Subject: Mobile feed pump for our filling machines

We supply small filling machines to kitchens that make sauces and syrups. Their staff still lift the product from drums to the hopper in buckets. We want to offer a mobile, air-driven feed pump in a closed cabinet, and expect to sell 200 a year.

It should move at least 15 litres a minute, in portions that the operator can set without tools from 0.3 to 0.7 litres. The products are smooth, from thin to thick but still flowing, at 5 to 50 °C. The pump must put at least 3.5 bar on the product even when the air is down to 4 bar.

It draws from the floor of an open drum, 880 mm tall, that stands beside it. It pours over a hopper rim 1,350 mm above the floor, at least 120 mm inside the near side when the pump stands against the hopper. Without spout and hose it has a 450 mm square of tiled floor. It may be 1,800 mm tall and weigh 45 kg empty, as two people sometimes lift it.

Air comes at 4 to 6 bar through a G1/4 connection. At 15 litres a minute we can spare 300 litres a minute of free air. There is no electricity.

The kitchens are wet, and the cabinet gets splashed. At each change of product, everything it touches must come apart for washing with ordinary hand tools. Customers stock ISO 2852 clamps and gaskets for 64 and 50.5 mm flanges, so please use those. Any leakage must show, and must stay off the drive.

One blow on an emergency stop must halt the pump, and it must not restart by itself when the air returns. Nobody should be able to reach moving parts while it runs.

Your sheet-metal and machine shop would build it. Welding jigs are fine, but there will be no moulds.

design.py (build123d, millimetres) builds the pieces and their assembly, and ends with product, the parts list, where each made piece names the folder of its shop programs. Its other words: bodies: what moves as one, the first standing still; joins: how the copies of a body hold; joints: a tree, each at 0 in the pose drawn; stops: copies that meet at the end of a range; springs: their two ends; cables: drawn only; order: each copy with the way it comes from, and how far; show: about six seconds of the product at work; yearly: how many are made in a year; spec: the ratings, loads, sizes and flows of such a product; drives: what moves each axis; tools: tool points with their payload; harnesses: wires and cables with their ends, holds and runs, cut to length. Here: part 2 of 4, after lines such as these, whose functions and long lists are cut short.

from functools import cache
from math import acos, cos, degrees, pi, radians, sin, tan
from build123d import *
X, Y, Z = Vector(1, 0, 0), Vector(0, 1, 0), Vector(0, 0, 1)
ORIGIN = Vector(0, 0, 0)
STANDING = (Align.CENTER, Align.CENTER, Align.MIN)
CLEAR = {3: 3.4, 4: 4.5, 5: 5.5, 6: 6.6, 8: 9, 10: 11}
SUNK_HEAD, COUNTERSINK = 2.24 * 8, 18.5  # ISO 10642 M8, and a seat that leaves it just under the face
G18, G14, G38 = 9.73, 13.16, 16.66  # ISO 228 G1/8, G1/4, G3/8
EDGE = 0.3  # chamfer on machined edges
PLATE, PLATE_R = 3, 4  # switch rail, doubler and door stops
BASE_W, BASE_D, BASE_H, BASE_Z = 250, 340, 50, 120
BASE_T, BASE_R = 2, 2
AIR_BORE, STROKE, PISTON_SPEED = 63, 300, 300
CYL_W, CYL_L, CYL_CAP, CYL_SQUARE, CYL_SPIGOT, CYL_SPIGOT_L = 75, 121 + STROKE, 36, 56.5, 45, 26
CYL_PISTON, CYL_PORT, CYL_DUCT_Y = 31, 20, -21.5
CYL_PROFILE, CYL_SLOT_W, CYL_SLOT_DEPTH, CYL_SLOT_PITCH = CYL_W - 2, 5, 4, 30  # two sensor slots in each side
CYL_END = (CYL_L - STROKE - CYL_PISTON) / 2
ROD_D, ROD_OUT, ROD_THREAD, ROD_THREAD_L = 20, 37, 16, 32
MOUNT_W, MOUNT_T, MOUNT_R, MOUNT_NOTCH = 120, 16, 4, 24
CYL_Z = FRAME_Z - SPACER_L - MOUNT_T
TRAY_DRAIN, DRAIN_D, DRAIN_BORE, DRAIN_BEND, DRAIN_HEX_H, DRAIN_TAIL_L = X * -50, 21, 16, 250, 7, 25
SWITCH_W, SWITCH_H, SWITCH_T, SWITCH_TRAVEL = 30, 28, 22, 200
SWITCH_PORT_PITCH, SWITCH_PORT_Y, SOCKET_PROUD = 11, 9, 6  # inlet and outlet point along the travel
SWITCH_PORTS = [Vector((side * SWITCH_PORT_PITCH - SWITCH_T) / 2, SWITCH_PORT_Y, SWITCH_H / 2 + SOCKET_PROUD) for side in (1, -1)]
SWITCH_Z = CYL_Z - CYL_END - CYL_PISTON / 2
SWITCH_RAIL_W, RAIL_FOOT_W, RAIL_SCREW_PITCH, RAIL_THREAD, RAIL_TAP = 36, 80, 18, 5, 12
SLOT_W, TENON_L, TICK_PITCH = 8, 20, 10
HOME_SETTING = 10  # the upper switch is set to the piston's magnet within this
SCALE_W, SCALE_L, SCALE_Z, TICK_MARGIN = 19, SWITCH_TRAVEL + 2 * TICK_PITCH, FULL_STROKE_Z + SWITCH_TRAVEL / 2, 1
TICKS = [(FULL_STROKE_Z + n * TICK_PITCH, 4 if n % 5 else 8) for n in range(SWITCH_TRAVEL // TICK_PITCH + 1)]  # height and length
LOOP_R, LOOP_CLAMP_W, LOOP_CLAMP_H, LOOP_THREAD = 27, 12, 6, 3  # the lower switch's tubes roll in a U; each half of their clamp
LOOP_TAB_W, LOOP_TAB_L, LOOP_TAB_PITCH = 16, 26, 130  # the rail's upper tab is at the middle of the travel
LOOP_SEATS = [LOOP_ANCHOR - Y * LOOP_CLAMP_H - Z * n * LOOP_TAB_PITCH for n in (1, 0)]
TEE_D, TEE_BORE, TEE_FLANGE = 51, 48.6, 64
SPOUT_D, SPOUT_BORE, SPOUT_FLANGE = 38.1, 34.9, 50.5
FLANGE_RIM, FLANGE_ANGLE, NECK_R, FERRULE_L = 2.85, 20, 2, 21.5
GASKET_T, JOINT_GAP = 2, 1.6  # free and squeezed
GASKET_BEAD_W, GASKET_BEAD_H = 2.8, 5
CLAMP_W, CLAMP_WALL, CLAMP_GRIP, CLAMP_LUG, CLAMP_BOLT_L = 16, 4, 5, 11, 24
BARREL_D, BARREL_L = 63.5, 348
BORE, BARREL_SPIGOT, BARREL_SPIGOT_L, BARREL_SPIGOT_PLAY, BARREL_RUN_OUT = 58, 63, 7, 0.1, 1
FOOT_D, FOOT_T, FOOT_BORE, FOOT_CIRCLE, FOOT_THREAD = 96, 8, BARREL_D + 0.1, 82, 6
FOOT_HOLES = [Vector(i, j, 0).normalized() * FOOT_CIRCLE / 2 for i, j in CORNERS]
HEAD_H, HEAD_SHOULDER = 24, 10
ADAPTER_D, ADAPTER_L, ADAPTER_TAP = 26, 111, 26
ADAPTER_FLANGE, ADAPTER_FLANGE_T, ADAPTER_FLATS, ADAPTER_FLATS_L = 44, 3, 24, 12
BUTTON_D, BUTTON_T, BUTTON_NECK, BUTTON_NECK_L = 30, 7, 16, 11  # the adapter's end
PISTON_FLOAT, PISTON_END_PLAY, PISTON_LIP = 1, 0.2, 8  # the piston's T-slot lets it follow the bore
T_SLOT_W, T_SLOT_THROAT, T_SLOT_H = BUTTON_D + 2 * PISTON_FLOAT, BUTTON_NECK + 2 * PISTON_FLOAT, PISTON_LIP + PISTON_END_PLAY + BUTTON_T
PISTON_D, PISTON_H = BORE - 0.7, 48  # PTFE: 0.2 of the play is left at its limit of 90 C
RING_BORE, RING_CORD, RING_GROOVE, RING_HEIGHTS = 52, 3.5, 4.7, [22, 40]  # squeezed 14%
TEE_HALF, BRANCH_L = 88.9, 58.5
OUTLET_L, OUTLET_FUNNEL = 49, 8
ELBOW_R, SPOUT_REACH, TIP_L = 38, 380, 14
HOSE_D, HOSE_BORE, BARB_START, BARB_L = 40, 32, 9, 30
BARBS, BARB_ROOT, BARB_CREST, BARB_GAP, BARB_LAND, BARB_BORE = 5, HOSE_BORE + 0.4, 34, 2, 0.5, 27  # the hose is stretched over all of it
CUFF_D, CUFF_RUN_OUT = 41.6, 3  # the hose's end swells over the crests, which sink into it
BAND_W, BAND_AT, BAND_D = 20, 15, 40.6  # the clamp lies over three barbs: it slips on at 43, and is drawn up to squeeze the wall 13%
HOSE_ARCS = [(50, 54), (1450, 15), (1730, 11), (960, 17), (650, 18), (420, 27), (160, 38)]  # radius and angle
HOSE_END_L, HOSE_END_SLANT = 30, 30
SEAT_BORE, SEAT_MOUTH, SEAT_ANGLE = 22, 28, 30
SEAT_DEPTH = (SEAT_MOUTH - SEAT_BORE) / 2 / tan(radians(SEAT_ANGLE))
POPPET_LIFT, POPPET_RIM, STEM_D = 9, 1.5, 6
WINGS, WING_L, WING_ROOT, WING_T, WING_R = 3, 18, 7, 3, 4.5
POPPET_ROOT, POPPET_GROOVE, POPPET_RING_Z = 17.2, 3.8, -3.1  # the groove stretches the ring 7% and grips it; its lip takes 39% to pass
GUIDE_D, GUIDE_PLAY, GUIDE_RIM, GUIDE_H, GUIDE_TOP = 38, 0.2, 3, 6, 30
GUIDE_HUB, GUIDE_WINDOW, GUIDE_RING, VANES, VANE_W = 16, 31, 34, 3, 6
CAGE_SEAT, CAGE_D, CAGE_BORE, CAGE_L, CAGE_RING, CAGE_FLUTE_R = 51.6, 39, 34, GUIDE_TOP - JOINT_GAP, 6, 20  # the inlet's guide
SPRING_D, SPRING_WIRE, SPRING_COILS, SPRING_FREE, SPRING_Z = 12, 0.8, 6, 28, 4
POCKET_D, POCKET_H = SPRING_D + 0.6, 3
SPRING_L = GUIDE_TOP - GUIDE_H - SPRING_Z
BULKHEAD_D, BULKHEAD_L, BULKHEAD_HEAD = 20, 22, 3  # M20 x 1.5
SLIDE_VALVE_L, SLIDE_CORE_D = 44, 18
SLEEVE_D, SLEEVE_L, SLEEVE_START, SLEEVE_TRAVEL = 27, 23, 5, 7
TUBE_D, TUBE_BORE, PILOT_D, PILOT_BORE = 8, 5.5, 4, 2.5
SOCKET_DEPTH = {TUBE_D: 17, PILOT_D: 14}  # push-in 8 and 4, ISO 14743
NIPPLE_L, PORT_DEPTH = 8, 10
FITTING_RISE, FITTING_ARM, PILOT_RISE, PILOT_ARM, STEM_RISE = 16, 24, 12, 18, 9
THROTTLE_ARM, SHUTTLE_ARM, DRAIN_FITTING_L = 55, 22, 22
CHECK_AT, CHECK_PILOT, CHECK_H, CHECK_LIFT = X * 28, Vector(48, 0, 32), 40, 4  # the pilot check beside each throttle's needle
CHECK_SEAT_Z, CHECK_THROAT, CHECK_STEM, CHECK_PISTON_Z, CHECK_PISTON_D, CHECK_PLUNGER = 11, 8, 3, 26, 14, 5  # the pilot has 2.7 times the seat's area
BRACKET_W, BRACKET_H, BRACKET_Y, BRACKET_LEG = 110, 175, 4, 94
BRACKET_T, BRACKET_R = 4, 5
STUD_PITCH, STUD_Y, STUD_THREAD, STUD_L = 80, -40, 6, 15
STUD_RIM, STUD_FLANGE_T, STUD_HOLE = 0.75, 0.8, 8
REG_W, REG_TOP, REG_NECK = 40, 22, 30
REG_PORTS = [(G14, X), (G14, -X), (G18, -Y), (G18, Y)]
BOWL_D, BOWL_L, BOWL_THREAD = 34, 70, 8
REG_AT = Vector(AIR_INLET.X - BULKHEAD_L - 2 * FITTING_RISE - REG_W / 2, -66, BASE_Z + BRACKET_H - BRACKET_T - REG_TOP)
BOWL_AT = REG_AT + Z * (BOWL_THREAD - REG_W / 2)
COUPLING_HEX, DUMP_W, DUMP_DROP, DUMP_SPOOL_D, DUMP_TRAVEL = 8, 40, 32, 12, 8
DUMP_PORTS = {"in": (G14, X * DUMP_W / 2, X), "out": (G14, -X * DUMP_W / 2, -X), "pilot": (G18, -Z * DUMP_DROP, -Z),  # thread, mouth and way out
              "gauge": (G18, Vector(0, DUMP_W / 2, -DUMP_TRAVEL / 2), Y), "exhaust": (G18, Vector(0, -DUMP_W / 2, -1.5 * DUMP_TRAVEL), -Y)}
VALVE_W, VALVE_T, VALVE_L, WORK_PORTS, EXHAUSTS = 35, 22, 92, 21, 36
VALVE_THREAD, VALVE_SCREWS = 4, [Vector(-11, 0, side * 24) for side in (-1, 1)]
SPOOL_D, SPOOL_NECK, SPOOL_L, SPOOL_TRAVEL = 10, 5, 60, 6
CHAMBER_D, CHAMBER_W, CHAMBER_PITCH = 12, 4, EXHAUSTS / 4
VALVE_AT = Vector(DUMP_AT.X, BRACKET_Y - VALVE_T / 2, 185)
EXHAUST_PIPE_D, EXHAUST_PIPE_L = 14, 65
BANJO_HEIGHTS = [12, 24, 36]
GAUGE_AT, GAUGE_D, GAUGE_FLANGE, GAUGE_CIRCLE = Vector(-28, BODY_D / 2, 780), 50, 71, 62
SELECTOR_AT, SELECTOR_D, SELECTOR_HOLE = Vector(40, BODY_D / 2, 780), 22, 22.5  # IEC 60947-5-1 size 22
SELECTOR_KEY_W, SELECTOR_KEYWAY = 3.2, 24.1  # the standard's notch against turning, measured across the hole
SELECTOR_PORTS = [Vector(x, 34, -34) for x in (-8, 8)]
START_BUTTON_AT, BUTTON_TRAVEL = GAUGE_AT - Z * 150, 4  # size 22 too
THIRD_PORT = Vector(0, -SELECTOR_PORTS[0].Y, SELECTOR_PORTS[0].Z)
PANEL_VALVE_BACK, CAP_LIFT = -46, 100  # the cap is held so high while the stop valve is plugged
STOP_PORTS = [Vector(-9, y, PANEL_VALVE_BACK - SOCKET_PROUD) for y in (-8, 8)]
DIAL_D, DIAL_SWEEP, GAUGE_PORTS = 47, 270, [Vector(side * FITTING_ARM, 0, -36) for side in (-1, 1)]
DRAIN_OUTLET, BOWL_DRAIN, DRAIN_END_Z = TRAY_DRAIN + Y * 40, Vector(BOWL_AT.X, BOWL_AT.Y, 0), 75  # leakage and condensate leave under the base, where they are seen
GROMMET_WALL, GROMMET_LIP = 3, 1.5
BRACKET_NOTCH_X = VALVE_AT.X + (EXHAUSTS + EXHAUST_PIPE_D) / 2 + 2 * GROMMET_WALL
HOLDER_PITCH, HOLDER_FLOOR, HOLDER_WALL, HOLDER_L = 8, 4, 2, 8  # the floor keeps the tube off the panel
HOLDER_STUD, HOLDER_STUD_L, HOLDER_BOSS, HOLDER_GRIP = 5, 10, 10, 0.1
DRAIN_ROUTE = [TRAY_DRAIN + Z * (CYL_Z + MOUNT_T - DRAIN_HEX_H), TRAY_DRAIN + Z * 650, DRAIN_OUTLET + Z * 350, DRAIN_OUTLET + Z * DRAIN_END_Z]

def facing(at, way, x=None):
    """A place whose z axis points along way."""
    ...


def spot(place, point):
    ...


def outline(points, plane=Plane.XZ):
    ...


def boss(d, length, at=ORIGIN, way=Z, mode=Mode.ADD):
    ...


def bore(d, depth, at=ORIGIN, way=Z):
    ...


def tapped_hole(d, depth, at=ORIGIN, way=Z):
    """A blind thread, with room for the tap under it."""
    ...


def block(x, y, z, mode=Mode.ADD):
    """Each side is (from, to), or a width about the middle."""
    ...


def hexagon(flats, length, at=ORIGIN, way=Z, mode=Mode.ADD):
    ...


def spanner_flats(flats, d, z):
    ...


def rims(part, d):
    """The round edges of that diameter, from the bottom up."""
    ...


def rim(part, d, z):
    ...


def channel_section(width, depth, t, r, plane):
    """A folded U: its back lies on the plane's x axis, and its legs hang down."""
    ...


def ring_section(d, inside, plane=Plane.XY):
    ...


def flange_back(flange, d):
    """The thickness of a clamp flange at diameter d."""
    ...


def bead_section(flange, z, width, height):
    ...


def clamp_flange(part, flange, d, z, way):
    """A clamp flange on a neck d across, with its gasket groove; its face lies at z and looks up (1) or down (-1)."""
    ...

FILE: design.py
def make_cylinder_rod():
    with BuildPart() as rod:
        boss(AIR_BORE - 0.1, CYL_PISTON, Z * (CYL_END - CYL_L))
        boss(ROD_D, CYL_L - CYL_END + ROD_OUT, Z * ROD_OUT, -Z)
        boss(ROD_THREAD, ROD_THREAD_L, Z * ROD_OUT)
        chamfer(rims(rod, ROD_THREAD)[-1], 1)
        spanner_flats(17, ROD_D, (ROD_OUT - 8, ROD_OUT))
    return rod.part


def make_switch_rail():
    """Hangs from the cylinder plate; its foot is screwed to the rear cap. The stroke's scale is on a flange that faces the door.
    Two tabs behind it carry the clamps of the lower switch's tubes."""
    face, toe, top = MOUNT_W / 2 + PLATE, 17, MOUNT_T + 2
    upper, front = SWITCH_Z - CYL_Z, -SWITCH_RAIL_W / 2 - PLATE_R - PLATE
    with BuildPart() as strip:
        with BuildSketch(Plane.XZ) as side:
            Polygon((toe, -CYL_L), (toe, -CYL_L - PLATE), (face, -CYL_L - PLATE), (face, top), (face - PLATE, top), (face - PLATE, -CYL_L), align=None)
            fillet(side.vertices().sort_by_distance((face, -CYL_L - PLATE))[0], PLATE_R + PLATE)
            fillet(side.vertices().sort_by_distance((face - PLATE, -CYL_L))[0], PLATE_R)
        extrude(amount=RAIL_FOOT_W / 2, both=True)
        with BuildSketch(Plane.YZ.offset(face)):
            edge = Polygon((SWITCH_RAIL_W / 2, top), (SWITCH_RAIL_W / 2, 42 - CYL_L), (RAIL_FOOT_W / 2, 20 - CYL_L), (RAIL_FOOT_W / 2, top), align=None)
            mirror(edge, Plane.YZ)
            with Locations((0, upper - STROKE + SWITCH_TRAVEL / 2)):
                SlotOverall(SWITCH_TRAVEL + TENON_L, SLOT_W, rotation=90)
            with Locations((0, upper)):
                SlotOverall(HOME_SETTING + TENON_L, SLOT_W, rotation=90)
            with Locations((0, MOUNT_T / 2)), GridLocations(RAIL_SCREW_PITCH, 0, 2, 1):
                SlotOverall(CLEAR[RAIL_THREAD] + 2, CLEAR[RAIL_THREAD], rotation=90)
        extrude(amount=-PLATE, mode=Mode.SUBTRACT)
        with BuildSketch(Plane.XY.offset(SCALE_Z)) as flange:
            Polygon((face - PLATE, -SLOT_W), (face - PLATE, front + PLATE), (face - SCALE_W, front + PLATE), (face - SCALE_W, front), (face, front), (face, -SLOT_W), align=None)
            fillet(flange.vertices().sort_by_distance((face, front))[0], PLATE_R + PLATE)
            fillet(flange.vertices().sort_by_distance((face - PLATE, front + PLATE))[0], PLATE_R)
        extrude(amount=SCALE_L / 2, both=True)
        for seat in LOOP_SEATS:
            with BuildSketch(Plane.XY.offset(seat.Z)) as tab:
                Polygon((face, SLOT_W), (face, seat.Y), (face - LOOP_TAB_L, seat.Y), (face - LOOP_TAB_L, seat.Y - PLATE),
                        (face - PLATE, seat.Y - PLATE), (face - PLATE, SLOT_W), align=None)
                fillet(tab.vertices().sort_by_distance((face, seat.Y))[0], PLATE_R + PLATE)
                fillet(tab.vertices().sort_by_distance((face - PLATE, seat.Y - PLATE))[0], PLATE_R)
            extrude(amount=LOOP_TAB_W / 2, both=True)
            bore(LOOP_THREAD, PLATE, seat, -Y)
        with BuildSketch(Plane.XZ.offset(-front)):
            for z, length in TICKS:
                with Locations((face - SCALE_W + TICK_MARGIN, z)):
                    Rectangle(length, 0.2, align=(Align.MIN, Align.CENTER))
        extrude(amount=-0.3, mode=Mode.SUBTRACT)
        bore(CYL_SPIGOT + 3, PLATE, -Z * CYL_L, -Z)
        with GridLocations(0, CYL_SQUARE, 1, 2):
            bore(CLEAR[8], PLATE, (CYL_SQUARE / 2, 0, -CYL_L), -Z)
    return strip.part


def make_air_switch():
    """Its tenon runs in the rail's slot; the magnet in the air piston opens it."""
    with BuildPart() as switch:
        block((-SWITCH_T, 0), SWITCH_W, SWITCH_H)
        fillet(switch.edges().filter_by(Axis.X), 1.5)
        with BuildSketch(Plane.YZ):
            SlotOverall(TENON_L, SLOT_W - 0.3, rotation=90)
        extrude(amount=PLATE - 0.5)
        bore(5, 12, X * (PLATE - 0.5), -X)
        for port in SWITCH_PORTS:
            push_in_socket(PILOT_D, SOCKET_PROUD, port - Z * SOCKET_PROUD, Z)
    return switch.part


# Piston

def make_rod_adapter():
    """Its button pushes and pulls the piston without guiding it; its flange sheds drips clear of the tray's collar."""
    shoulder = Z * (ADAPTER_L - BUTTON_T - BUTTON_NECK_L)
    with BuildPart() as adapter:
        boss(ADAPTER_D, shoulder.Z)
        boss(ADAPTER_FLANGE, ADAPTER_FLANGE_T, shoulder, -Z)
        boss(BUTTON_NECK, BUTTON_NECK_L, shoulder)
        boss(BUTTON_D, BUTTON_T, Z * ADAPTER_L, -Z)
        fillet(rims(adapter, ADAPTER_D)[-1], 3)
        chamfer([rims(adapter, ADAPTER_D)[0], *rims(adapter, ADAPTER_FLANGE), rims(adapter, BUTTON_D)[-1]], 0.5)
        tapped_hole(ROD_THREAD, ADAPTER_TAP)  # ISO 15552 rod thread M16 x 1.5
        spanner_flats(ADAPTER_FLATS, ADAPTER_D, (0, ADAPTER_FLATS_L))
    return adapter.part


def make_piston():
    """Its crown is closed. It slides sideways onto the adapter's button, where the barrel keeps it and its O-rings centre it."""
    with BuildPart() as piston:
        boss(PISTON_D, PISTON_H)
        chamfer(rims(piston, PISTON_D), 1)
        for z in RING_HEIGHTS:
            extrude(ring_section(BORE, RING_BORE, Plane.XY.offset(z)), RING_GROOVE / 2, both=True, mode=Mode.SUBTRACT)
        for width, low in ((T_SLOT_THROAT, 0), (T_SLOT_W, PISTON_LIP)):
            with BuildSketch(Plane.XY.offset(low)):
                SlotCenterPoint(X * BORE / 2, ORIGIN, width)
            extrude(amount=T_SLOT_H - low, mode=Mode.SUBTRACT)
    return piston.part


# Barrel

def make_barrel():
    lead_in, spigot = 4, BARREL_SPIGOT - BARREL_SPIGOT_PLAY
    mouth = BORE + 2 * lead_in * tan(radians(15))  # for the O-rings
    with BuildPart() as barrel:
        revolve(outline([(mouth / 2, 0), (spigot / 2, 0), (spigot / 2, BARREL_SPIGOT_L - BARREL_RUN_OUT), (BARREL_D / 2, BARREL_SPIGOT_L),
                         (BARREL_D / 2, BARREL_L), (BORE / 2, BARREL_L), (BORE / 2, lead_in)]), Axis.Z)
        chamfer(rims(barrel, spigot)[0], 0.5)
    return barrel.part


def make_barrel_flange():
    with BuildPart() as flange:
        extrude(ring_section(FOOT_D, FOOT_BORE), FOOT_T)
        chamfer(rims(flange, FOOT_D)[-1], 1)
        chamfer([rims(flange, FOOT_D)[0], *rims(flange, FOOT_BORE)], EDGE)
        with Locations(*FOOT_HOLES):
            Hole(CLEAR[FOOT_THREAD] / 2)
    return flange.part


def make_barrel_head():
    with BuildPart() as head:
        revolve(outline([(BORE / 2, 0), (BARREL_D / 2, 0), (BARREL_D / 2, HEAD_SHOULDER), (TEE_D / 2, HEAD_SHOULDER + 3), (TEE_D / 2, HEAD_H),
                         (TEE_BORE / 2, HEAD_H), (TEE_BORE / 2, HEAD_SHOULDER), (BORE / 2, 2)]), Axis.Z)
        fillet([rims(head, BARREL_D)[-1], rims(head, TEE_D)[0], rims(head, BORE)[-1], rims(head, TEE_BORE)[0]], NECK_R)
        clamp_flange(head, TEE_FLANGE, TEE_D, HEAD_H, 1)
    return head.part


# Tee and check valves

def ferrule(flange, d, inside):
    with BuildPart() as end:
        extrude(ring_section(d, inside), FERRULE_L)
        clamp_flange(end, flange, d, 0, -1)
    return end.part


def make_tee_ferrule():
    return ferrule(TEE_FLANGE, TEE_D, TEE_BORE)


def make_tee_run():
    """Notched to its axis: its wall meets the branch's edge to edge, and the seam is welded right through."""
    with BuildPart() as run:
        extrude(ring_section(TEE_D, TEE_BORE), TEE_HALF - FERRULE_L, both=True)
        extrude(outline([(0, 0), (TEE_D, -TEE_D), (TEE_D, TEE_D)]), TEE_D, both=True, mode=Mode.SUBTRACT)
    return run.part


def make_tee_branch():
    """Houses the inlet check. It has the run's wall, and is mitred into the run, whose axis is the piece's y axis."""
    with BuildPart() as branch:
        extrude(ring_section(TEE_D, TEE_BORE), BRANCH_L)
        clamp_flange(branch, TEE_FLANGE, TEE_D, BRANCH_L, 1)
        bore(CAGE_SEAT, GUIDE_RIM, Z * BRANCH_L, -Z)
        for side in (-1, 1):
            extrude(outline([(0, 0), (side * TEE_D, 0), (side * TEE_D, TEE_D)], Plane.YZ), TEE_D, both=True, mode=Mode.SUBTRACT)
    return branch.part


def make_inlet_cover():
    """The inlet check's seat, with the barb for a 32 hose."""
    pitch, end = BARB_L / BARBS, BARB_START + BARB_L
    with BuildPart() as cover:
        boss(TEE_D, BARB_START)
        chamfer(rims(cover, TEE_D)[-1], EDGE)
        clamp_flange(cover, TEE_FLANGE, TEE_D, 0, -1)
        boss(BARB_ROOT, end)
        with BuildSketch(Plane.XZ), Locations(*[(0, BARB_START + n * pitch) for n in range(BARBS)]):
            Polygon((BARB_ROOT / 2, BARB_GAP), (BARB_CREST / 2, BARB_GAP), (BARB_CREST / 2, BARB_GAP + BARB_LAND), (BARB_ROOT / 2, pitch), align=None)
        revolve(axis=Axis.Z)
        chamfer(rim(cover, BARB_ROOT, end), 1)
        revolve(outline([(0, 0), (SEAT_MOUTH / 2, 0), (SEAT_BORE / 2, SEAT_DEPTH), (SEAT_BORE / 2, WING_L + 1), (BARB_BORE / 2, end), (0, end)]), Axis.Z, mode=Mode.SUBTRACT)
    return cover.part


def make_outlet_cover():
    """Seat and housing of the outlet check, between the tee's clamp and the spout's."""
    seat = OUTLET_L - GUIDE_TOP
    with BuildPart() as cover:
        extrude(ring_section(SPOUT_D, SEAT_BORE), OUTLET_L)
        clamp_flange(cover, TEE_FLANGE, SPOUT_D, 0, -1)
        clamp_flange(cover, SPOUT_FLANGE, SPOUT_D, OUTLET_L, 1)
        bore(SPOUT_BORE, GUIDE_TOP, Z * seat)
        fillet(rim(cover, SPOUT_BORE, seat), NECK_R)  # leaves no corner for the product to lodge in
        bore(GUIDE_D, GUIDE_RIM, Z * OUTLET_L, -Z)
        Cone(TEE_BORE / 2, SEAT_BORE / 2, OUTLET_FUNNEL, align=STANDING, mode=Mode.SUBTRACT)  # leads paste and air up to the seat
        with Locations((0, 0, seat - SEAT_DEPTH)):
            Cone(SEAT_BORE / 2, SEAT_MOUTH / 2, SEAT_DEPTH, align=STANDING, mode=Mode.SUBTRACT)
    return cover.part


def make_poppet():
    """Three wings guide it in the seat and a stem in the guide; its shoulder ends the lift"""
    pilot, shoulder, stem = SEAT_BORE / 2 - 0.15, SPRING_D / 2 - SPRING_WIRE - 0.4, STEM_D / 2 - 0.1
    cone_end, stop = (pilot - SEAT_MOUTH / 2) / tan(radians(SEAT_ANGLE)), GUIDE_TOP - GUIDE_H - POPPET_LIFT
    with BuildPart() as poppet:
        revolve(outline([(0, -WING_ROOT), (pilot, -WING_ROOT), (pilot, cone_end), (SEAT_MOUTH / 2, 0), (SEAT_MOUTH / 2, POPPET_RIM), (SPRING_D / 2 + 1, SPRING_Z),
                         (shoulder, SPRING_Z), (shoulder, stop), (stem, stop), (stem, GUIDE_TOP + 2), (0, GUIDE_TOP + 2)]), Axis.Z)
        chamfer(rims(poppet, 2 * stem)[-1], 0.8)
        chamfer(rims(poppet, 2 * shoulder)[-1], EDGE)
        extrude(ring_section(SEAT_MOUTH, POPPET_ROOT, Plane.XY.offset(POPPET_RING_Z)), POPPET_GROOVE / 2, both=True, mode=Mode.SUBTRACT)
        with BuildSketch(Plane.XY.offset(-WING_L)) as wings:
            with PolarLocations(SEAT_BORE / 2, WINGS):
                Rectangle(SEAT_BORE, WING_T)
            fillet(wings.vertices().sort_by_distance(ORIGIN)[:WINGS], WING_R)
            Circle(pilot, mode=Mode.INTERSECT)
        extrude(amount=WING_L - WING_ROOT)
    return poppet.part


def guide_windows():
    with BuildSketch() as windows:
        add(ring_section(GUIDE_WINDOW, GUIDE_HUB + 1))
        with PolarLocations(GUIDE_WINDOW / 2, VANES):
            Rectangle(GUIDE_WINDOW, VANE_W, mode=Mode.SUBTRACT)
        fillet(windows.vertices(), 2.2)
    return windows.sketch


def make_stem_guide():
    """The outlet's guide, the same either way up. The spout's gasket holds its rim on the ledge; with the spout off, the spring lifts it out.
    Its deep vanes and ring carry the paste's drag on the open poppet, and spread it evenly round the gasket"""
    rim_d, floor = GUIDE_D - GUIDE_PLAY, GUIDE_H - GUIDE_RIM / 2
    half = [(0, floor + POCKET_H), (GUIDE_HUB / 2, floor + POCKET_H), (GUIDE_HUB / 2, floor),
            (GUIDE_RING / 2, floor), (GUIDE_RING / 2, GUIDE_RIM / 2), (rim_d / 2, GUIDE_RIM / 2)]
    with BuildPart() as guide:
        revolve(outline(half + [(r, -z) for r, z in reversed(half)]), Axis.Z)
        for way in (-Z, Z):
            bore(POCKET_D, POCKET_H, way * floor, way)
        Hole(STEM_D / 2)
        chamfer([*rims(guide, rim_d), *rims(guide, STEM_D), *(rim(guide, GUIDE_RING, z) for z in (-floor, floor))], EDGE)
        extrude(guide_windows(), GUIDE_H, both=True, mode=Mode.SUBTRACT)
    return guide.part


def make_inlet_guide():
    """An open cage on three legs. Its ring lies under the gasket at the branch's mouth, where a finger hooks it out"""
    rim_d, floor = CAGE_SEAT - GUIDE_PLAY, CAGE_L - GUIDE_H
    with BuildPart() as cage:
        boss(rim_d, GUIDE_RIM)
        boss(CAGE_D, CAGE_L)
        bore(CAGE_BORE, floor - POCKET_H)
        bore(POCKET_D, floor)
        Hole(STEM_D / 2)
        chamfer([*rims(cage, rim_d), rims(cage, CAGE_D)[-1], rims(cage, STEM_D)[0]], EDGE)
        with PolarLocations(GUIDE_HUB / 2 + CAGE_FLUTE_R, VANES, 180 / VANES):
            bore(2 * CAGE_FLUTE_R, CAGE_L, Z * CAGE_RING)
    return cage.part


def make_valve_spring():
    with BuildPart() as spring:
        extrude(ring_section(SPRING_D, SPRING_D - 2 * SPRING_WIRE), SPRING_L)
    return spring.part


def make_gasket(flange, inside):
    with BuildPart() as gasket:
        extrude(ring_section(flange, inside), GASKET_T / 2, both=True)
        revolve(bead_section(flange, 0, GASKET_BEAD_W, GASKET_BEAD_H), Axis.Z)
    return gasket.part


def clamp_jaw(flange, side):
    """Half a ring whose vee draws two flanges together."""
    inner, root, outer = flange / 2 - CLAMP_GRIP, flange / 2 + 1, flange / 2 + CLAMP_WALL
    half = [(r, JOINT_GAP / 2 + flange_back(flange, 2 * r)) for r in (root, inner)] + [(inner, CLAMP_W / 2), (outer - 3, CLAMP_W / 2), (outer, CLAMP_W / 2 - 3)]
    revolve(outline(half + [(r, -z) for r, z in reversed(half)]), Axis.Z)
    block(2 * flange, (side, -side * flange), 2 * CLAMP_W, Mode.SUBTRACT)


def clamp_bolt_x(flange):
    return flange / 2 + CLAMP_WALL + 5


def make_clamp_bolt_jaw(flange):
    """The half with the hinge's fork and the eye bolt."""
    x = clamp_bolt_x(flange)
    with BuildPart() as jaw:
        clamp_jaw(flange, -1)
        with BuildSketch():
            with Locations((-x - 1, 0)):
                Circle(5)
            Polygon((-x - 5, -3), (-x + 10, -17), (-x + 7, -1), (-x, -1), align=None)
            with Locations((x - 0.5, -7)):
                RectangleRounded(14, 12, 3)
        extrude(amount=6.5, both=True)
        block((-x - 7, -x + 4.5), (-5.5, 6), 6, Mode.SUBTRACT)
        with Locations((-x - 1, 0), (x, -7)):
            for way in (-Z, Z):
                boss(6, 1.2, way * 6.5, way)  # rivet heads
        boss(6, CLAMP_BOLT_L + 1, (x, -1, 0), Y)  # M6
    return jaw.part


def make_clamp_slot_jaw(flange):
    """The half with the hinge's tongue and the slotted lug."""
    x = clamp_bolt_x(flange)
    with BuildPart() as jaw:
        clamp_jaw(flange, 1)
        with BuildSketch():
            with Locations((-x - 1, 0)):
                Circle(5)
            Polygon((-x, 1), (-x + 7, 1), (-x + 10, 17), (-x - 5, 3), align=None)
        extrude(amount=3, both=True)
        with BuildSketch(), Locations((x - 0.5, (CLAMP_LUG + 1) / 2)):
            RectangleRounded(14, CLAMP_LUG - 1, 1)
        extrude(amount=6.5, both=True)
        block((x - 3.2, x + 8), (0, CLAMP_LUG), 6.4, Mode.SUBTRACT)
    return jaw.part


def make_clamp_nut():
    with BuildPart() as nut:
        with BuildSketch(Plane.XZ) as wings:
            Polygon((-4, 10), (4, 10), (13, 20), (13, 28), (-13, 28), (-13, 20), align=None)
            fillet(wings.vertices().sort_by(Axis.Y)[2:], 4)
        extrude(amount=2, both=True)
        boss(10, 20)
        bore(6, 17)  # M6
    return nut.part


# Spout and hose

def make_spout_ferrule():
    return ferrule(SPOUT_FLANGE, SPOUT_D, SPOUT_BORE)


def make_weld_elbow():
    with BuildPart() as elbow:
        revolve(ring_section(SPOUT_D, SPOUT_BORE), Axis((ELBOW_R, 0, 0), Y), 90)
    return elbow.part


def make_spout_tube():
    with BuildPart() as tube:
        extrude(ring_section(SPOUT_D, SPOUT_BORE), SPOUT_REACH - 2 * ELBOW_R)
    return tube.part


def make_spout_tip():
    with BuildPart() as tip:
        extrude(ring_section(SPOUT_D, SPOUT_BORE), TIP_L)
    return tip.part


def round_arc(place, radius, angle):
    return place * Pos(radius, 0, 0) * Rot(0, angle, 0) * Pos(-radius, 0, 0)


@cache
def hose_sections():
    """Where each of the hose's arcs begins, and where the last one ends."""
    places = [Pos(0, 0, BARB_L)]
    for radius, angle in HOSE_ARCS:
        places.append(round_arc(places[-1], radius, angle))
    return places


def hose_section(along):
    """The place so far from the hose's end on the barb."""
    along -= BARB_L
    if along < 0:
        return Pos(0, 0, BARB_L + along)
    for place, (radius, angle) in zip(hose_sections(), HOSE_ARCS):
        if along < radius * radians(angle):
            return round_arc(place, radius, degrees(along / radius))
        along -= radius * radians(angle)
    return hose_sections()[-1] * Pos(0, 0, along)


def make_suction_hose():
    end = hose_sections()[-1]
    with BuildPart() as hose:
        revolve(outline([(BARB_ROOT / 2, 0), (CUFF_D / 2, 0), (CUFF_D / 2, BARB_L - CUFF_RUN_OUT), (HOSE_D / 2, BARB_L),
                         (HOSE_BORE / 2, BARB_L), (BARB_ROOT / 2, BARB_L - CUFF_RUN_OUT)]), Axis.Z)
        for place, (radius, angle) in zip(hose_sections(), HOSE_ARCS):
            revolve(ring_section(HOSE_D, HOSE_BORE, Plane(place)), Axis(spot(place, X * radius), Y), angle)
        extrude(ring_section(HOSE_D, HOSE_BORE, Plane(end)), HOSE_END_L)
        with Locations(end * Pos(0, 0, HOSE_END_L / 2) * Rot(HOSE_END_SLANT, 0, 0)):
            Cylinder(HOSE_D, HOSE_END_L, align=STANDING, mode=Mode.SUBTRACT)
    return hose.part


def make_band_clamp():
    band, eyes = 0.8, 16
    bolt = X * (BAND_D / 2 + 4)
    with BuildPart() as clamp:
        with BuildSketch():
            Circle(BAND_D / 2 + band)
            with Locations(bolt), GridLocations(0, eyes, 1, 2):
                Circle(4.8)
            Circle(BAND_D / 2, mode=Mode.SUBTRACT)
        extrude(amount=BAND_W / 2, both=True)
        boss(6, 2 * eyes, bolt - Y * eyes, Y)  # M6
        hexagon(10, 4, bolt - Y * eyes, Y)
    return clamp.part


# Air inlet

def make_bulkhead():
    with BuildPart() as union:
        hexagon(24, BULKHEAD_HEAD)
        boss(BULKHEAD_D, BULKHEAD_L, way=-Z)
        Hole(G14 / 2)
    return union.part


def make_slide_valve():
    """Two blind bores with cross holes, which the sleeve's chamber bridges. The outer port is G1/4."""
    end = SLEEVE_START + SLEEVE_L + SLEEVE_TRAVEL
    with BuildPart() as valve:
        boss(SLIDE_CORE_D, SLIDE_VALVE_L)
        hexagon(19, SLEEVE_START)
        hexagon(20, SLIDE_VALVE_L - end, Z * end)
        boss(G14, NIPPLE_L, way=-Z)
        bore(G14, 12.5, Z * SLIDE_VALVE_L, -Z)
        for floor, way in ((Z * 17, -Z), (Z * 19, Z)):
            bore(8, SLIDE_VALVE_L, floor, way)
            for across in (X, Y):
                bore(4, SLIDE_CORE_D, floor + way * 3 - across * SLIDE_CORE_D / 2, across)
    return valve.part


def make_valve_sleeve():
    with BuildPart() as sleeve:
        extrude(ring_section(SLEEVE_D, SLIDE_CORE_D + 0.06), SLEEVE_L)
        chamfer(rims(sleeve, SLEEVE_D), 1.5)
        extrude(ring_section(SLEEVE_D, SLEEVE_D - 1.5, Plane.XY.offset(SLEEVE_L / 2)), 4, both=True, mode=Mode.SUBTRACT)
        bore(SLIDE_CORE_D + 4, 13, Z * 6.5)  # chamber
        bore(SLIDE_CORE_D + 2, 3)  # vents the circuit when shut
    return sleeve.part

# Air controls

def make_valve_bracket():
    """Foot, upright and shelf; the origin is under the middle of the upright's front face."""
    with BuildPart() as bracket:
        extrude(channel_section(BRACKET_H, BRACKET_LEG + BRACKET_T, BRACKET_T, BRACKET_R, Plane((0, BRACKET_T, BRACKET_H / 2), x_dir=Z, z_dir=-X)), BRACKET_W / 2, both=True)
        bore(TUBE_D + 4 * GROMMET_WALL, BRACKET_T, BOWL_DRAIN - Y * BRACKET_Y)
        block((-BRACKET_W / 2, BRACKET_NOTCH_X), (-VALVE_T - GROMMET_WALL, BRACKET_T), (0, 4 * BRACKET_T), Mode.SUBTRACT)  # for the exhaust pipes
        with GridLocations(STUD_PITCH, 0, 2, 1):
            bore(STUD_HOLE, BRACKET_T, Y * (STUD_Y - BRACKET_Y))
        bore(REG_NECK + 0.5, BRACKET_T, (REG_AT.X, REG_AT.Y - BRACKET_Y, BRACKET_H), -Z)
        for at in VALVE_SCREWS:
            bore(VALVE_THREAD, BRACKET_T, (VALVE_AT.X + at.Z, 0, VALVE_AT.Z - at.X - BASE_Z), Y)
    return bracket.part


def make_regulator():
    """Air drops its water in the bowl, and rises through the filter to the outlet and the two gauge ports."""
    element_l, duct = 48, X * 9.5
    with BuildPart() as regulator:
        block(REG_W, REG_W, (-REG_W / 2, REG_TOP))
        chamfer(regulator.edges().filter_by(Axis.Z), 5)
        boss(REG_NECK, 12, Z * REG_TOP)  # M30 x 1.5
        with BuildSketch(Plane.XY.offset(REG_TOP + 12)):  # knob
            Circle(13.5)
            with PolarLocations(14.5, 10):
                Circle(2, mode=Mode.SUBTRACT)
        extrude(amount=26)
        bore(BOWL_D, BOWL_THREAD, -Z * REG_W / 2)  # M34 x 1.5
        boss(12, element_l, way=-Z)  # filter element
        bore(8, element_l - 4, way=-Z)
        for z in (26, 36):  # its pores
            bore(6, 12, (0, -6, -z), Y)
        bore(7, REG_W / 2 - BOWL_THREAD + 4, duct + Z * 4, -Z)  # from the inlet down into the bowl
        for d, way in REG_PORTS:
            bore(d, PORT_DEPTH, way * REG_W / 2, -way)
        for d, way in ((8, -X), (5, -Y), (5, Y)):
            bore(d, REG_W / 2, way=way)
    return regulator.part


def make_filter_bowl():
    with BuildPart() as bowl:
        boss(BOWL_D, BOWL_L, way=-Z)
        fillet(rims(bowl, BOWL_D)[0], 12)
        offset(amount=-2.5, openings=bowl.faces().sort_by(Axis.Z)[-1])
        push_in_socket(TUBE_D, DRAIN_FITTING_L, -Z * BOWL_L, -Z)  # drain valve, which opens when the air is shut off
    return bowl.part


def make_regulator_gauge():
    """Faces the door, under the knob that sets it; case, dial and pointer are one"""
    d, face = 27, 17
    with BuildPart() as gauge:
        boss(G18, NIPPLE_L, way=-Z)
        hexagon(12, 6)
        boss(d, face - 4, Z * 6)
        bore(d - 3, 2, Z * face)
        with BuildSketch(Plane.XY.offset(face)), PolarLocations(d / 2 - 4, 11, -45, DIAL_SWEEP, endpoint=True):
            Rectangle(2.5, 0.5)
        extrude(amount=-0.3, mode=Mode.SUBTRACT)
        extrude(outline([(1, 2.5), (-6, -6), (2.5, 1)], Plane.XY.offset(face)), 1, dir=Z)
    return gauge.part


def make_double_nipple():
    with BuildPart() as nipple:
        hexagon(17, COUPLING_HEX)
        boss(G14, COUPLING_HEX + 2 * NIPPLE_L, -Z * NIPPLE_L)
        Hole(8 / 2)
    return nipple.part


def make_dump_valve():
    """3/2 with soft start. Its return spring, and the needle that meters the air up to half pressure, are left out inside"""
    with BuildPart() as valve:
        block(DUMP_W, DUMP_W, (-DUMP_DROP, DUMP_W / 2))
        chamfer(valve.edges().filter_by(Axis.Z), 5)
        boss(9, 6, (0, -DUMP_W / 2, 10), -Y)  # the needle's knob
        for d, mouth, way in DUMP_PORTS.values():
            bore(d, PORT_DEPTH, mouth, -way)
        bore(DUMP_SPOOL_D, 4.5 * DUMP_TRAVEL, -Z * 2.5 * DUMP_TRAVEL)
        bore(3, DUMP_DROP, way=-Z)  # pilot air to the spool's end
        for n, ways in enumerate(([X], [-X, Y], [-Y])):  # the chambers of inlet, outlet and exhaust
            low = Z * ((0.5 - n) * DUMP_TRAVEL - CHAMBER_W / 2)
            bore(DUMP_SPOOL_D + 3, CHAMBER_W, low)
            with Locations(*[facing(low, Z, way) for way in ways]):
                block((0, DUMP_W / 2 - NIPPLE_L), 8, (0, CHAMBER_W), Mode.SUBTRACT)
    return valve.part


def make_dump_spool():
    """Down, its neck joins the outlet to the exhaust; lifted by pilot air, it joins the inlet to the outlet."""
    with BuildPart() as spool:
        boss(DUMP_SPOOL_D - 0.06, 3.5 * DUMP_TRAVEL, -Z * 2.5 * DUMP_TRAVEL)
        chamfer(spool.edges().filter_by(GeomType.CIRCLE), 0.5)
        extrude(ring_section(DUMP_SPOOL_D, SPOOL_NECK, Plane.XY.offset(-DUMP_TRAVEL)), (DUMP_TRAVEL + CHAMBER_W) / 2, both=True, mode=Mode.SUBTRACT)
    return spool.part


def make_pilot_valve():
    """5/2: port 1 and the exhausts on +x, ports 4 and 2 on -x, pilots 14 and 12 at the ends; 4, 5 and 14 lie toward -z."""
    with BuildPart() as valve:
        block(VALVE_W, VALVE_T, VALVE_L - 30)
        block(VALVE_W - 5, VALVE_T - 1, VALVE_L)
        bore(G14, PORT_DEPTH, X * VALVE_W / 2, -X)
        for end in (-Z, Z):
            bore(G18, PORT_DEPTH, X * VALVE_W / 2 + end * EXHAUSTS / 2, -X)
            bore(G14, PORT_DEPTH, -X * VALVE_W / 2 + end * WORK_PORTS / 2, X)
            bore(G18, PORT_DEPTH, end * VALVE_L / 2, -end)
            bore(SPOOL_D, (SPOOL_L + SPOOL_TRAVEL) / 2, way=end)
            bore(3, VALVE_L / 2, way=end)  # pilot air to the spool's end
        for n, side in enumerate((1, -1, 1, -1, 1), -2):  # the chambers of ports 5, 4, 1, 2 and 3
            low = n * CHAMBER_PITCH - CHAMBER_W / 2
            bore(CHAMBER_D, CHAMBER_W, Z * low)
            block((0, side * VALVE_W / 2), 8, (low, low + CHAMBER_W), Mode.SUBTRACT)
        for at in VALVE_SCREWS:
            bore(CLEAR[VALVE_THREAD], VALVE_T, at - Y * VALVE_T / 2, Y)
    return valve.part


def make_valve_spool():
    """At rest, its necks join 1 to 2 and 4 to 5, and the pump draws; shifted by pilot 14, they join 1 to 4 and 2 to 3, and it delivers."""
    with BuildPart() as spool:
        Cylinder(SPOOL_D / 2 - 0.03, SPOOL_L)
        chamfer(spool.edges().filter_by(GeomType.CIRCLE), 0.5)
        for way in (-Z, Z):
            extrude(ring_section(SPOOL_D, SPOOL_NECK, Plane(way * CHAMBER_W / 2, z_dir=way)), 2 * CHAMBER_PITCH - CHAMBER_W, mode=Mode.SUBTRACT)
    return spool.part


def make_exhaust_pipe():
    """Takes the exhaust out under the base, away from the barrel's open end."""
    with BuildPart() as pipe:
        boss(G18, NIPPLE_L, way=-Z)
        boss(EXHAUST_PIPE_D, EXHAUST_PIPE_L)
        chamfer(rims(pipe, EXHAUST_PIPE_D), 0.5)
        spanner_flats(13, EXHAUST_PIPE_D, (EXHAUST_PIPE_L - PORT_DEPTH, EXHAUST_PIPE_L))
        bore(G18, PORT_DEPTH, Z * EXHAUST_PIPE_L, -Z)
        Hole(6 / 2)
    return pipe.part


def make_silencer():
    with BuildPart() as silencer:
        boss(G18, NIPPLE_L, way=-Z)
        hexagon(12, 4)
        with Locations((0, 0, 4)):
            Cone(5.5, 4, 14, align=STANDING)
        bore(5, NIPPLE_L + 14, -Z * NIPPLE_L)
    return silencer.part


def push_in_socket(tube, length, at, way):
    """An arm that ends in the release collar of a push-in socket."""
    boss(tube + 6, length - 3, at, way)
    boss(tube + 2, length, at, way)
    boss(tube + 5, 1.5, at + way * length, -way)
    bore(tube, SOCKET_DEPTH[tube], at + way * length, -way)


def elbow_fitting(thread, flats, tube, rise, arm):
    with BuildPart() as fitting:
        boss(thread, NIPPLE_L, way=-Z)
        hexagon(flats, 5)
        block(tube + 6.5, tube + 6.5, (5, rise + tube / 2 + 3.5))
        fillet(fitting.edges().group_by(Axis.Z)[-1].sort_by(Axis.X)[0], tube)
        push_in_socket(tube, arm, Z * rise, X)
        bore(tube - 1, rise + NIPPLE_L + tube / 2 - 1, -Z * NIPPLE_L)
        bore(tube - 2.2, arm, Z * rise, X)
    return fitting.part


def make_power_elbow():
    return elbow_fitting(G14, 17, TUBE_D, FITTING_RISE, FITTING_ARM)


def make_power_fitting():
    with BuildPart() as fitting:
        boss(G14, NIPPLE_L, way=-Z)
        hexagon(17, 6)
        push_in_socket(TUBE_D, FITTING_ARM, ORIGIN, Z)
        Hole(6 / 2)
    return fitting.part


def make_pilot_elbow():
    return elbow_fitting(G18, 13, PILOT_D, PILOT_RISE, PILOT_ARM)


def make_stem_elbow():
    """Plugs into a socket of the upper switch or of the shuttle valve, and turns it to where a hand has room."""
    body, stem = PILOT_D + 6, SOCKET_DEPTH[PILOT_D]
    with BuildPart() as elbow:
        boss(PILOT_D, stem + STEM_RISE, -Z * stem)
        push_in_socket(PILOT_D, PILOT_ARM + body / 2, Z * STEM_RISE - X * body / 2, X)
        fillet(elbow.edges().sort_by(Axis.X)[0], 2)
        bore(PILOT_BORE, stem + STEM_RISE, -Z * stem)
        bore(PILOT_D - 1, PILOT_ARM, Z * STEM_RISE - X * PILOT_D / 2, X)
    return elbow.part


def branch_fitting(body, arm):
    """A G1/8 stem, and a socket for pilot tube to each side."""
    with BuildPart() as fitting:
        boss(G18, NIPPLE_L, way=-Z)
        hexagon(13, 5)
        block(2 * (arm - PILOT_ARM) + body, body, (5, PILOT_RISE + body / 2))
        for way in (-X, X):
            push_in_socket(PILOT_D, arm, Z * PILOT_RISE, way)
            bore(2.5, arm, Z * PILOT_RISE, way)
        bore(4, PILOT_RISE + NIPPLE_L + 2, -Z * NIPPLE_L)
    return fitting.part


def make_pilot_tee():
    return branch_fitting(11, PILOT_ARM)


def make_shuttle_valve():
    """Passes either inlet to its stem. The ball that shuts the other inlet is left out inside"""
    return branch_fitting(14, SHUTTLE_ARM)


def make_triple_banjo():
    with BuildPart() as banjo:
        boss(G18, NIPPLE_L, way=-Z)
        hexagon(14, 5)
        boss(13, BANJO_HEIGHTS[-1] + 6)
        hexagon(12, 4, Z * (BANJO_HEIGHTS[-1] + 6))
        for z in BANJO_HEIGHTS:
            push_in_socket(PILOT_D, FITTING_ARM, Z * z, X)
        bore(5, NIPPLE_L + BANJO_HEIGHTS[-1], -Z * NIPPLE_L)
    return banjo.part


def make_throttle():
    """The cylinder's air leaves past the needle, and then through a check that is open only while the stop's line has pressure. The needle is left out inside"""
    duct_z = CHECK_SEAT_Z - CHECK_LIFT
    with BuildPart() as throttle:
        boss(G38, NIPPLE_L, way=-Z)
        boss(22, 27)
        hexagon(19, 5, Z * 27)
        hexagon(11, 3, Z * 32)  # lock nut
        boss(6, 14, Z * 27)
        boss(14, 7, Z * 41)  # needle's knob
        chamfer(rims(throttle, 14), 0.8)
        block((0, CHECK_AT.X), 14, (1, 24))
        boss(20, CHECK_H - 1, CHECK_AT + Z * CHECK_H, -Z)
        boss(15, CHECK_PILOT.X - CHECK_AT.X, CHECK_PILOT, -X)
        push_in_socket(TUBE_D, THROTTLE_ARM - CHECK_AT.X, CHECK_AT + Z * FITTING_RISE, X)
        bore(8, NIPPLE_L + CHECK_SEAT_Z, -Z * NIPPLE_L)
        bore(6, CHECK_AT.X, Z * duct_z, X)
        bore(16, 2 * CHECK_LIFT, CHECK_AT + Z * CHECK_SEAT_Z, -Z)  # under the seat
        bore(CHECK_THROAT, 2 * CHECK_LIFT, CHECK_AT + Z * CHECK_SEAT_Z)
        bore(CHECK_STEM + 0.06, CHECK_PISTON_Z - CHECK_SEAT_Z, CHECK_AT + Z * CHECK_SEAT_Z)
        bore(TUBE_BORE, THROTTLE_ARM, CHECK_AT + Z * FITTING_RISE, X)
        bore(CHECK_PISTON_D, 13, CHECK_AT + Z * (CHECK_PISTON_Z - CHECK_LIFT))
        bore(2, CHECK_PISTON_D, CHECK_AT + Z * (CHECK_PISTON_Z - CHECK_LIFT + 0.5) + Y * CHECK_THROAT / 2, Y)  # vents the room under the pilot's piston
        bore(CHECK_PLUNGER, CHECK_H, CHECK_AT + Z * CHECK_PISTON_Z)
        bore(G18, PORT_DEPTH, CHECK_PILOT, -X)
        bore(3, CHECK_PILOT.X - CHECK_AT.X, CHECK_PILOT, -X)
    return throttle.part


def make_pilot_check():
    """The cylinder's air seats its disc. Pilot air on its piston opens it, and so does a finger on its button, to bleed the cylinder. Its spring is left out"""
    button_z = CHECK_H + CHECK_LIFT
    with BuildPart() as poppet:
        boss(CHECK_THROAT + 2, 2, Z * CHECK_SEAT_Z, -Z)
        boss(CHECK_STEM, CHECK_PISTON_Z - CHECK_SEAT_Z, Z * CHECK_SEAT_Z)
        boss(CHECK_PISTON_D - 0.06, 3, Z * CHECK_PISTON_Z)
        boss(CHECK_PLUNGER - 0.06, button_z - CHECK_PISTON_Z, Z * CHECK_PISTON_Z)
        boss(11, 3, Z * button_z)
        chamfer(rims(poppet, 11)[-1], 0.8)
    return poppet.part


def make_drain_fitting():
    """The hose is stretched over its tail, and pulls off for washing."""
    tail = DRAIN_BORE + 0.6
    with BuildPart() as fitting:
        boss(G38, NIPPLE_L, way=-Z)
        hexagon(19, DRAIN_HEX_H)
        boss(tail, DRAIN_TAIL_L, Z * DRAIN_HEX_H)
        chamfer(rims(fitting, tail)[-1], 1)
        Hole(12.5 / 2)
    return fitting.part


def make_grommet(inside):
    hole = inside + 2 * GROMMET_WALL
    with BuildPart() as grommet:
        extrude(ring_section(hole + 2 * GROMMET_LIP, inside), BASE_T / 2 + 2, both=True)
        extrude(ring_section(hole + 2 * GROMMET_LIP, hole), BASE_T / 2, both=True, mode=Mode.SUBTRACT)
    return grommet.part


def comb_width(tube, grooves):
    return (grooves - 1) * HOLDER_PITCH + tube + 2 * HOLDER_WALL


def tube_comb(tube, grooves):
    """Tubes snap into its grooves, which don't flatten them as a tie would."""
    with BuildSketch(Plane.XZ) as comb:
        Rectangle(comb_width(tube, grooves), HOLDER_FLOOR + 0.8 * tube, align=(Align.CENTER, Align.MIN))
        fillet(comb.vertices().group_by(Axis.Y)[-1], 1)
        with Locations((0, HOLDER_FLOOR + tube / 2)), GridLocations(HOLDER_PITCH, 0, grooves, 1):
            Circle(tube / 2, mode=Mode.SUBTRACT)
    return comb.sketch


def stud_seat(tube, grooves):
    return -X * (comb_width(tube, grooves) + HOLDER_BOSS + 1) / 2


def make_tube_holder(tube, grooves):
    """Its boss is pushed onto a weld stud. The pawls that bite the thread are drawn as a tight bore"""
    stud = stud_seat(tube, grooves)
    with BuildPart() as holder:
        extrude(tube_comb(tube, grooves), HOLDER_L / 2, both=True)
        block((stud.X, 0), HOLDER_L, (0, HOLDER_FLOOR - 1))
        boss(HOLDER_BOSS, HOLDER_STUD_L + 0.5, stud)
        bore(HOLDER_STUD - HOLDER_GRIP, HOLDER_STUD_L + 0.5, stud)
        bore(HOLDER_STUD + 2 * STUD_RIM + 0.5, 2 * STUD_FLANGE_T, stud)
        chamfer(rims(holder, HOLDER_STUD - HOLDER_GRIP), 0.6)
    return holder.part


def make_slot_clip():
    """Its two sprung legs press on the walls of a sensor slot in the cylinder. They are drawn as they sit"""
    leg, tip = 1.2, 0.3 - CYL_SLOT_DEPTH
    with BuildPart() as holder:
        extrude(tube_comb(PILOT_D, 1), HOLDER_L / 2, both=True)
        block(CYL_SLOT_W, HOLDER_L, (tip, 0))
        chamfer(holder.edges().filter_by(Axis.Y).group_by(Axis.Z)[0], leg / 2)
        block(CYL_SLOT_W - 2 * leg, HOLDER_L, (tip, HOLDER_FLOOR / 2), Mode.SUBTRACT)
    return holder.part


def make_loop_clamp():
    """Half of a twin clamp, with the tubes' axes on z = 0. The ribs by which it grips them are left out"""
    with BuildPart() as half:
        with BuildSketch():
            RectangleRounded(2 * SWITCH_PORT_PITCH, LOOP_CLAMP_W, 1)
        extrude(amount=LOOP_CLAMP_H)
        with BuildSketch(Plane.XZ), GridLocations(SWITCH_PORT_PITCH, 0, 2, 1):
            Circle(PILOT_D / 2)
        extrude(amount=LOOP_CLAMP_W, both=True, mode=Mode.SUBTRACT)
        chamfer(rims(half, PILOT_D), 0.8)
        Hole(CLEAR[LOOP_THREAD] / 2)
    return half.part


def make_drain_line():
    """The origin is its upper end."""
    corners = [point - DRAIN_ROUTE[0] for point in DRAIN_ROUTE]
    with BuildPart() as line:
        with BuildLine() as path:
            FilletPolyline(*corners, radius=DRAIN_BEND)
        sweep(ring_section(DRAIN_D, DRAIN_BORE, Plane(ORIGIN, z_dir=corners[1])), path.line)
    return line.part


def make_condensate_line():
    with BuildPart() as line:
        extrude(ring_section(TUBE_D, TUBE_BORE), BOWL_AT.Z - BOWL_L - DRAIN_FITTING_L + SOCKET_DEPTH[TUBE_D] - DRAIN_END_Z)
    return line.part


def make_gauge():
    with BuildPart() as gauge:
        boss(GAUGE_FLANGE, 1.5)
        boss(GAUGE_D + 3, 7)
        fillet(rims(gauge, GAUGE_D + 3)[-1], 1.5)
        boss(GAUGE_D, 22, way=-Z)
        hexagon(14, 22, -Z * 22, -Z)
        for port, way in zip(GAUGE_PORTS, (-X, X)):  # the tee on its stem
            push_in_socket(PILOT_D, FITTING_ARM, Z * port.Z, way)
        bore(DIAL_D, 7)
        with PolarLocations(GAUGE_CIRCLE / 2, 3, 90):
            Hole(CLEAR[3] / 2)
    return gauge.part


def make_gauge_dial():
    with BuildPart() as dial:
        boss(DIAL_D, 1)
        boss(2, 3)  # arbor
        with BuildSketch(Plane.XY.offset(1)), PolarLocations(DIAL_D / 2 - 4, 11, -45, DIAL_SWEEP, endpoint=True):
            Rectangle(4, 0.6)  # one tick a bar
        extrude(amount=-0.3, mode=Mode.SUBTRACT)
    return dial.part


def make_gauge_pointer():
    with BuildPart() as pointer:
        boss(5, 2)
        extrude(outline([(-6, -1.2), (18, -0.3), (18, 0.3), (-6, 1.2)], Plane.XY.offset(1)), 0.6)
        Hole(1)
    return pointer.part


def make_gauge_window():
    with BuildPart() as window:
        boss(DIAL_D, 1.5)
    return window.part


def make_selector_head():
    with BuildPart() as head:
        boss(29, 7)
        chamfer(rims(head, 29)[-1], 1.5)
        boss(SELECTOR_D, 18, way=-Z)  # M22 x 1
        block(SELECTOR_KEY_W - 0.4, (-SELECTOR_D / 2 - 1.5, 0), (-1, 0))  # lug
        Hole(12 / 2)
        bore(16, 4, -Z * 18)
    return head.part


def make_selector_knob():
    with BuildPart() as knob:
        with BuildSketch(Plane.XY.offset(10)):
            SlotOverall(22, 7, rotation=135)
        extrude(amount=11)
        boss(23, 3, Z * 7)
        boss(11.9, 22, Z * 7, -Z)
        boss(15, 2, -Z * 14.1, -Z)
    return knob.part


def panel_valve_body():
    block(30, 2 * (SELECTOR_PORTS[0].Y - PILOT_ARM), (PANEL_VALVE_BACK, -12))
    bore(SELECTOR_D, 6, -Z * 18)


def make_stop_valve():
    """Its sockets are in its back, so that it passes between the load plate's arms with its tubes in."""
    with BuildPart() as valve:
        panel_valve_body()
        for port in STOP_PORTS:
            push_in_socket(PILOT_D, SOCKET_PROUD, port + Z * SOCKET_PROUD, -Z)
    return valve.part


def make_changeover_valve():
    """Behind the selector and the start button: it joins the single socket to one or the other of the pair."""
    with BuildPart() as valve:
        panel_valve_body()
        for port in SELECTOR_PORTS:
            push_in_socket(PILOT_D, PILOT_ARM, port - Y * PILOT_ARM, Y)
        push_in_socket(PILOT_D, PILOT_ARM, THIRD_PORT + Y * PILOT_ARM, -Y)
    return valve.part


def make_start_head():
    """The selector's head with a well, whose rim shields the button."""
    with BuildPart() as head:
        add(make_selector_head())
        bore(23, BUTTON_TRAVEL + 2, Z * 7, -Z)
        bore(16, BUTTON_TRAVEL + 4, -Z * 18)
    return head.part


def make_stop_head():
    with BuildPart() as head:
        add(make_start_head())
        extrude(ring_section(60, SELECTOR_HOLE + 2), 1.5)  # backing disc
    return head.part


def make_start_button():
    with BuildPart() as button:
        boss(22.6, 2, Z * 7, -Z)
        boss(11.9, 17, Z * 7, -Z)
        boss(15, 2, Z * (BUTTON_TRAVEL - 14), -Z)
    return button.part


def make_stop_button():
    """A mushroom that stays in until its key frees it."""
    d, top = 40, 28
    with BuildPart() as button:
        add(make_start_button())
        boss(22.6, top - 7, Z * 7)
        boss(d, 11, Z * top, -Z)
        fillet(rims(button, d)[-1], 7)
        with BuildSketch(Plane.XY.offset(top)):  # lock
            Circle(7)
            Circle(6.4, mode=Mode.SUBTRACT)
            Rectangle(1.5, 7)
        extrude(amount=-2, mode=Mode.SUBTRACT)
    return button.part


# Standard parts

def shank(d, length):
    tip = d / 2 - min(0.6, 0.12 * d)
    revolve(outline([(0, 0), (0, -length), (tip, -length), (d / 2, d / 2 - tip - length), (d / 2, 0)]), Axis.Z)


def make_cap_screw(d, length):
    """ISO 4762"""
    head, key = {4: (7, 3), 5: (8.5, 4), 6: (10, 5), 8: (13, 6)}[d]
    with BuildPart() as screw:
        boss(head, d)
        chamfer(rims(screw, head)[-1], d / 10)
        hexagon(key, 0.55 * d, Z * d, -Z, Mode.SUBTRACT)
        shank(d, length)
    return screw.part


def make_button_screw(length):
    """ISO 7380 M8"""
    with BuildPart() as screw:
        with BuildSketch(Plane.XZ):
            with BuildLine():
                Polyline((3, 4.4), (0, 4.4), (0, 0), (7, 0), (7, 0.7))
                RadiusArc((3, 4.4), (7, 0.7), 8)
            make_face()
        revolve(axis=Axis.Z)
        hexagon(5, 2.6, Z * 4.4, -Z, Mode.SUBTRACT)
        shank(8, length)
    return screw.part


def make_countersunk_screw(length):
    """ISO 10642 M8"""
    with BuildPart() as screw:
        revolve(outline([(0, 0), (0, -SUNK_HEAD / 2), (SUNK_HEAD / 2, 0)]), Axis.Z)
        shank(8, length)
        hexagon(5, 3.5, way=-Z, mode=Mode.SUBTRACT)
    return screw.part


def make_pan_screw(d, length):
    """ISO 7045"""
    head, high = {3: (5.6, 2.4), 4: (8, 3.1)}[d]
    with BuildPart() as screw:
        boss(head, high)
        fillet(rims(screw, head)[-1], high / 2)
        with PolarLocations(0, 2, 0, 180):
            block(d, d / 5, (high / 2, high), Mode.SUBTRACT)
        shank(d, length)
    return screw.part


def make_thumb_screw():
    """DIN 464 M5 x 12"""
    with BuildPart() as screw:
        boss(10, 7.5)
        boss(20, 4, Z * 7.5)
        chamfer(rims(screw, 20), 0.5)
        shank(5, 12)
    return screw.part


def make_weld_stud(d, length):
    """ISO 13918 type PT"""
    with BuildPart() as stud:
        boss(d + 2 * STUD_RIM, STUD_FLANGE_T)
        boss(d, length)
        chamfer(rims(stud, d)[-1], 0.6)
    return stud.part


def bevelled_hexagon(flats, high):
    corner = flats / 2 / cos(radians(30))
    bevel = (corner - flats / 2) * tan(radians(30))
    revolve(outline([(0, 0), (flats / 2 - 0.1, 0), (corner + 0.1, bevel), (corner + 0.1, high - bevel), (flats / 2 - 0.1, high), (0, high)]), Axis.Z)
    hexagon(flats, high, mode=Mode.INTERSECT)


def make_hex_bolt(length):
    """ISO 4017 M5: a spanner reaches it from the door, where a key has no room"""
    with BuildPart() as bolt:
        bevelled_hexagon(8, 3.5)
        shank(5, length)
    return bolt.part


def make_nut(d, flats, high):
    with BuildPart() as nut:
        bevelled_hexagon(flats, high)
        Hole(d / 2)
    return nut.part
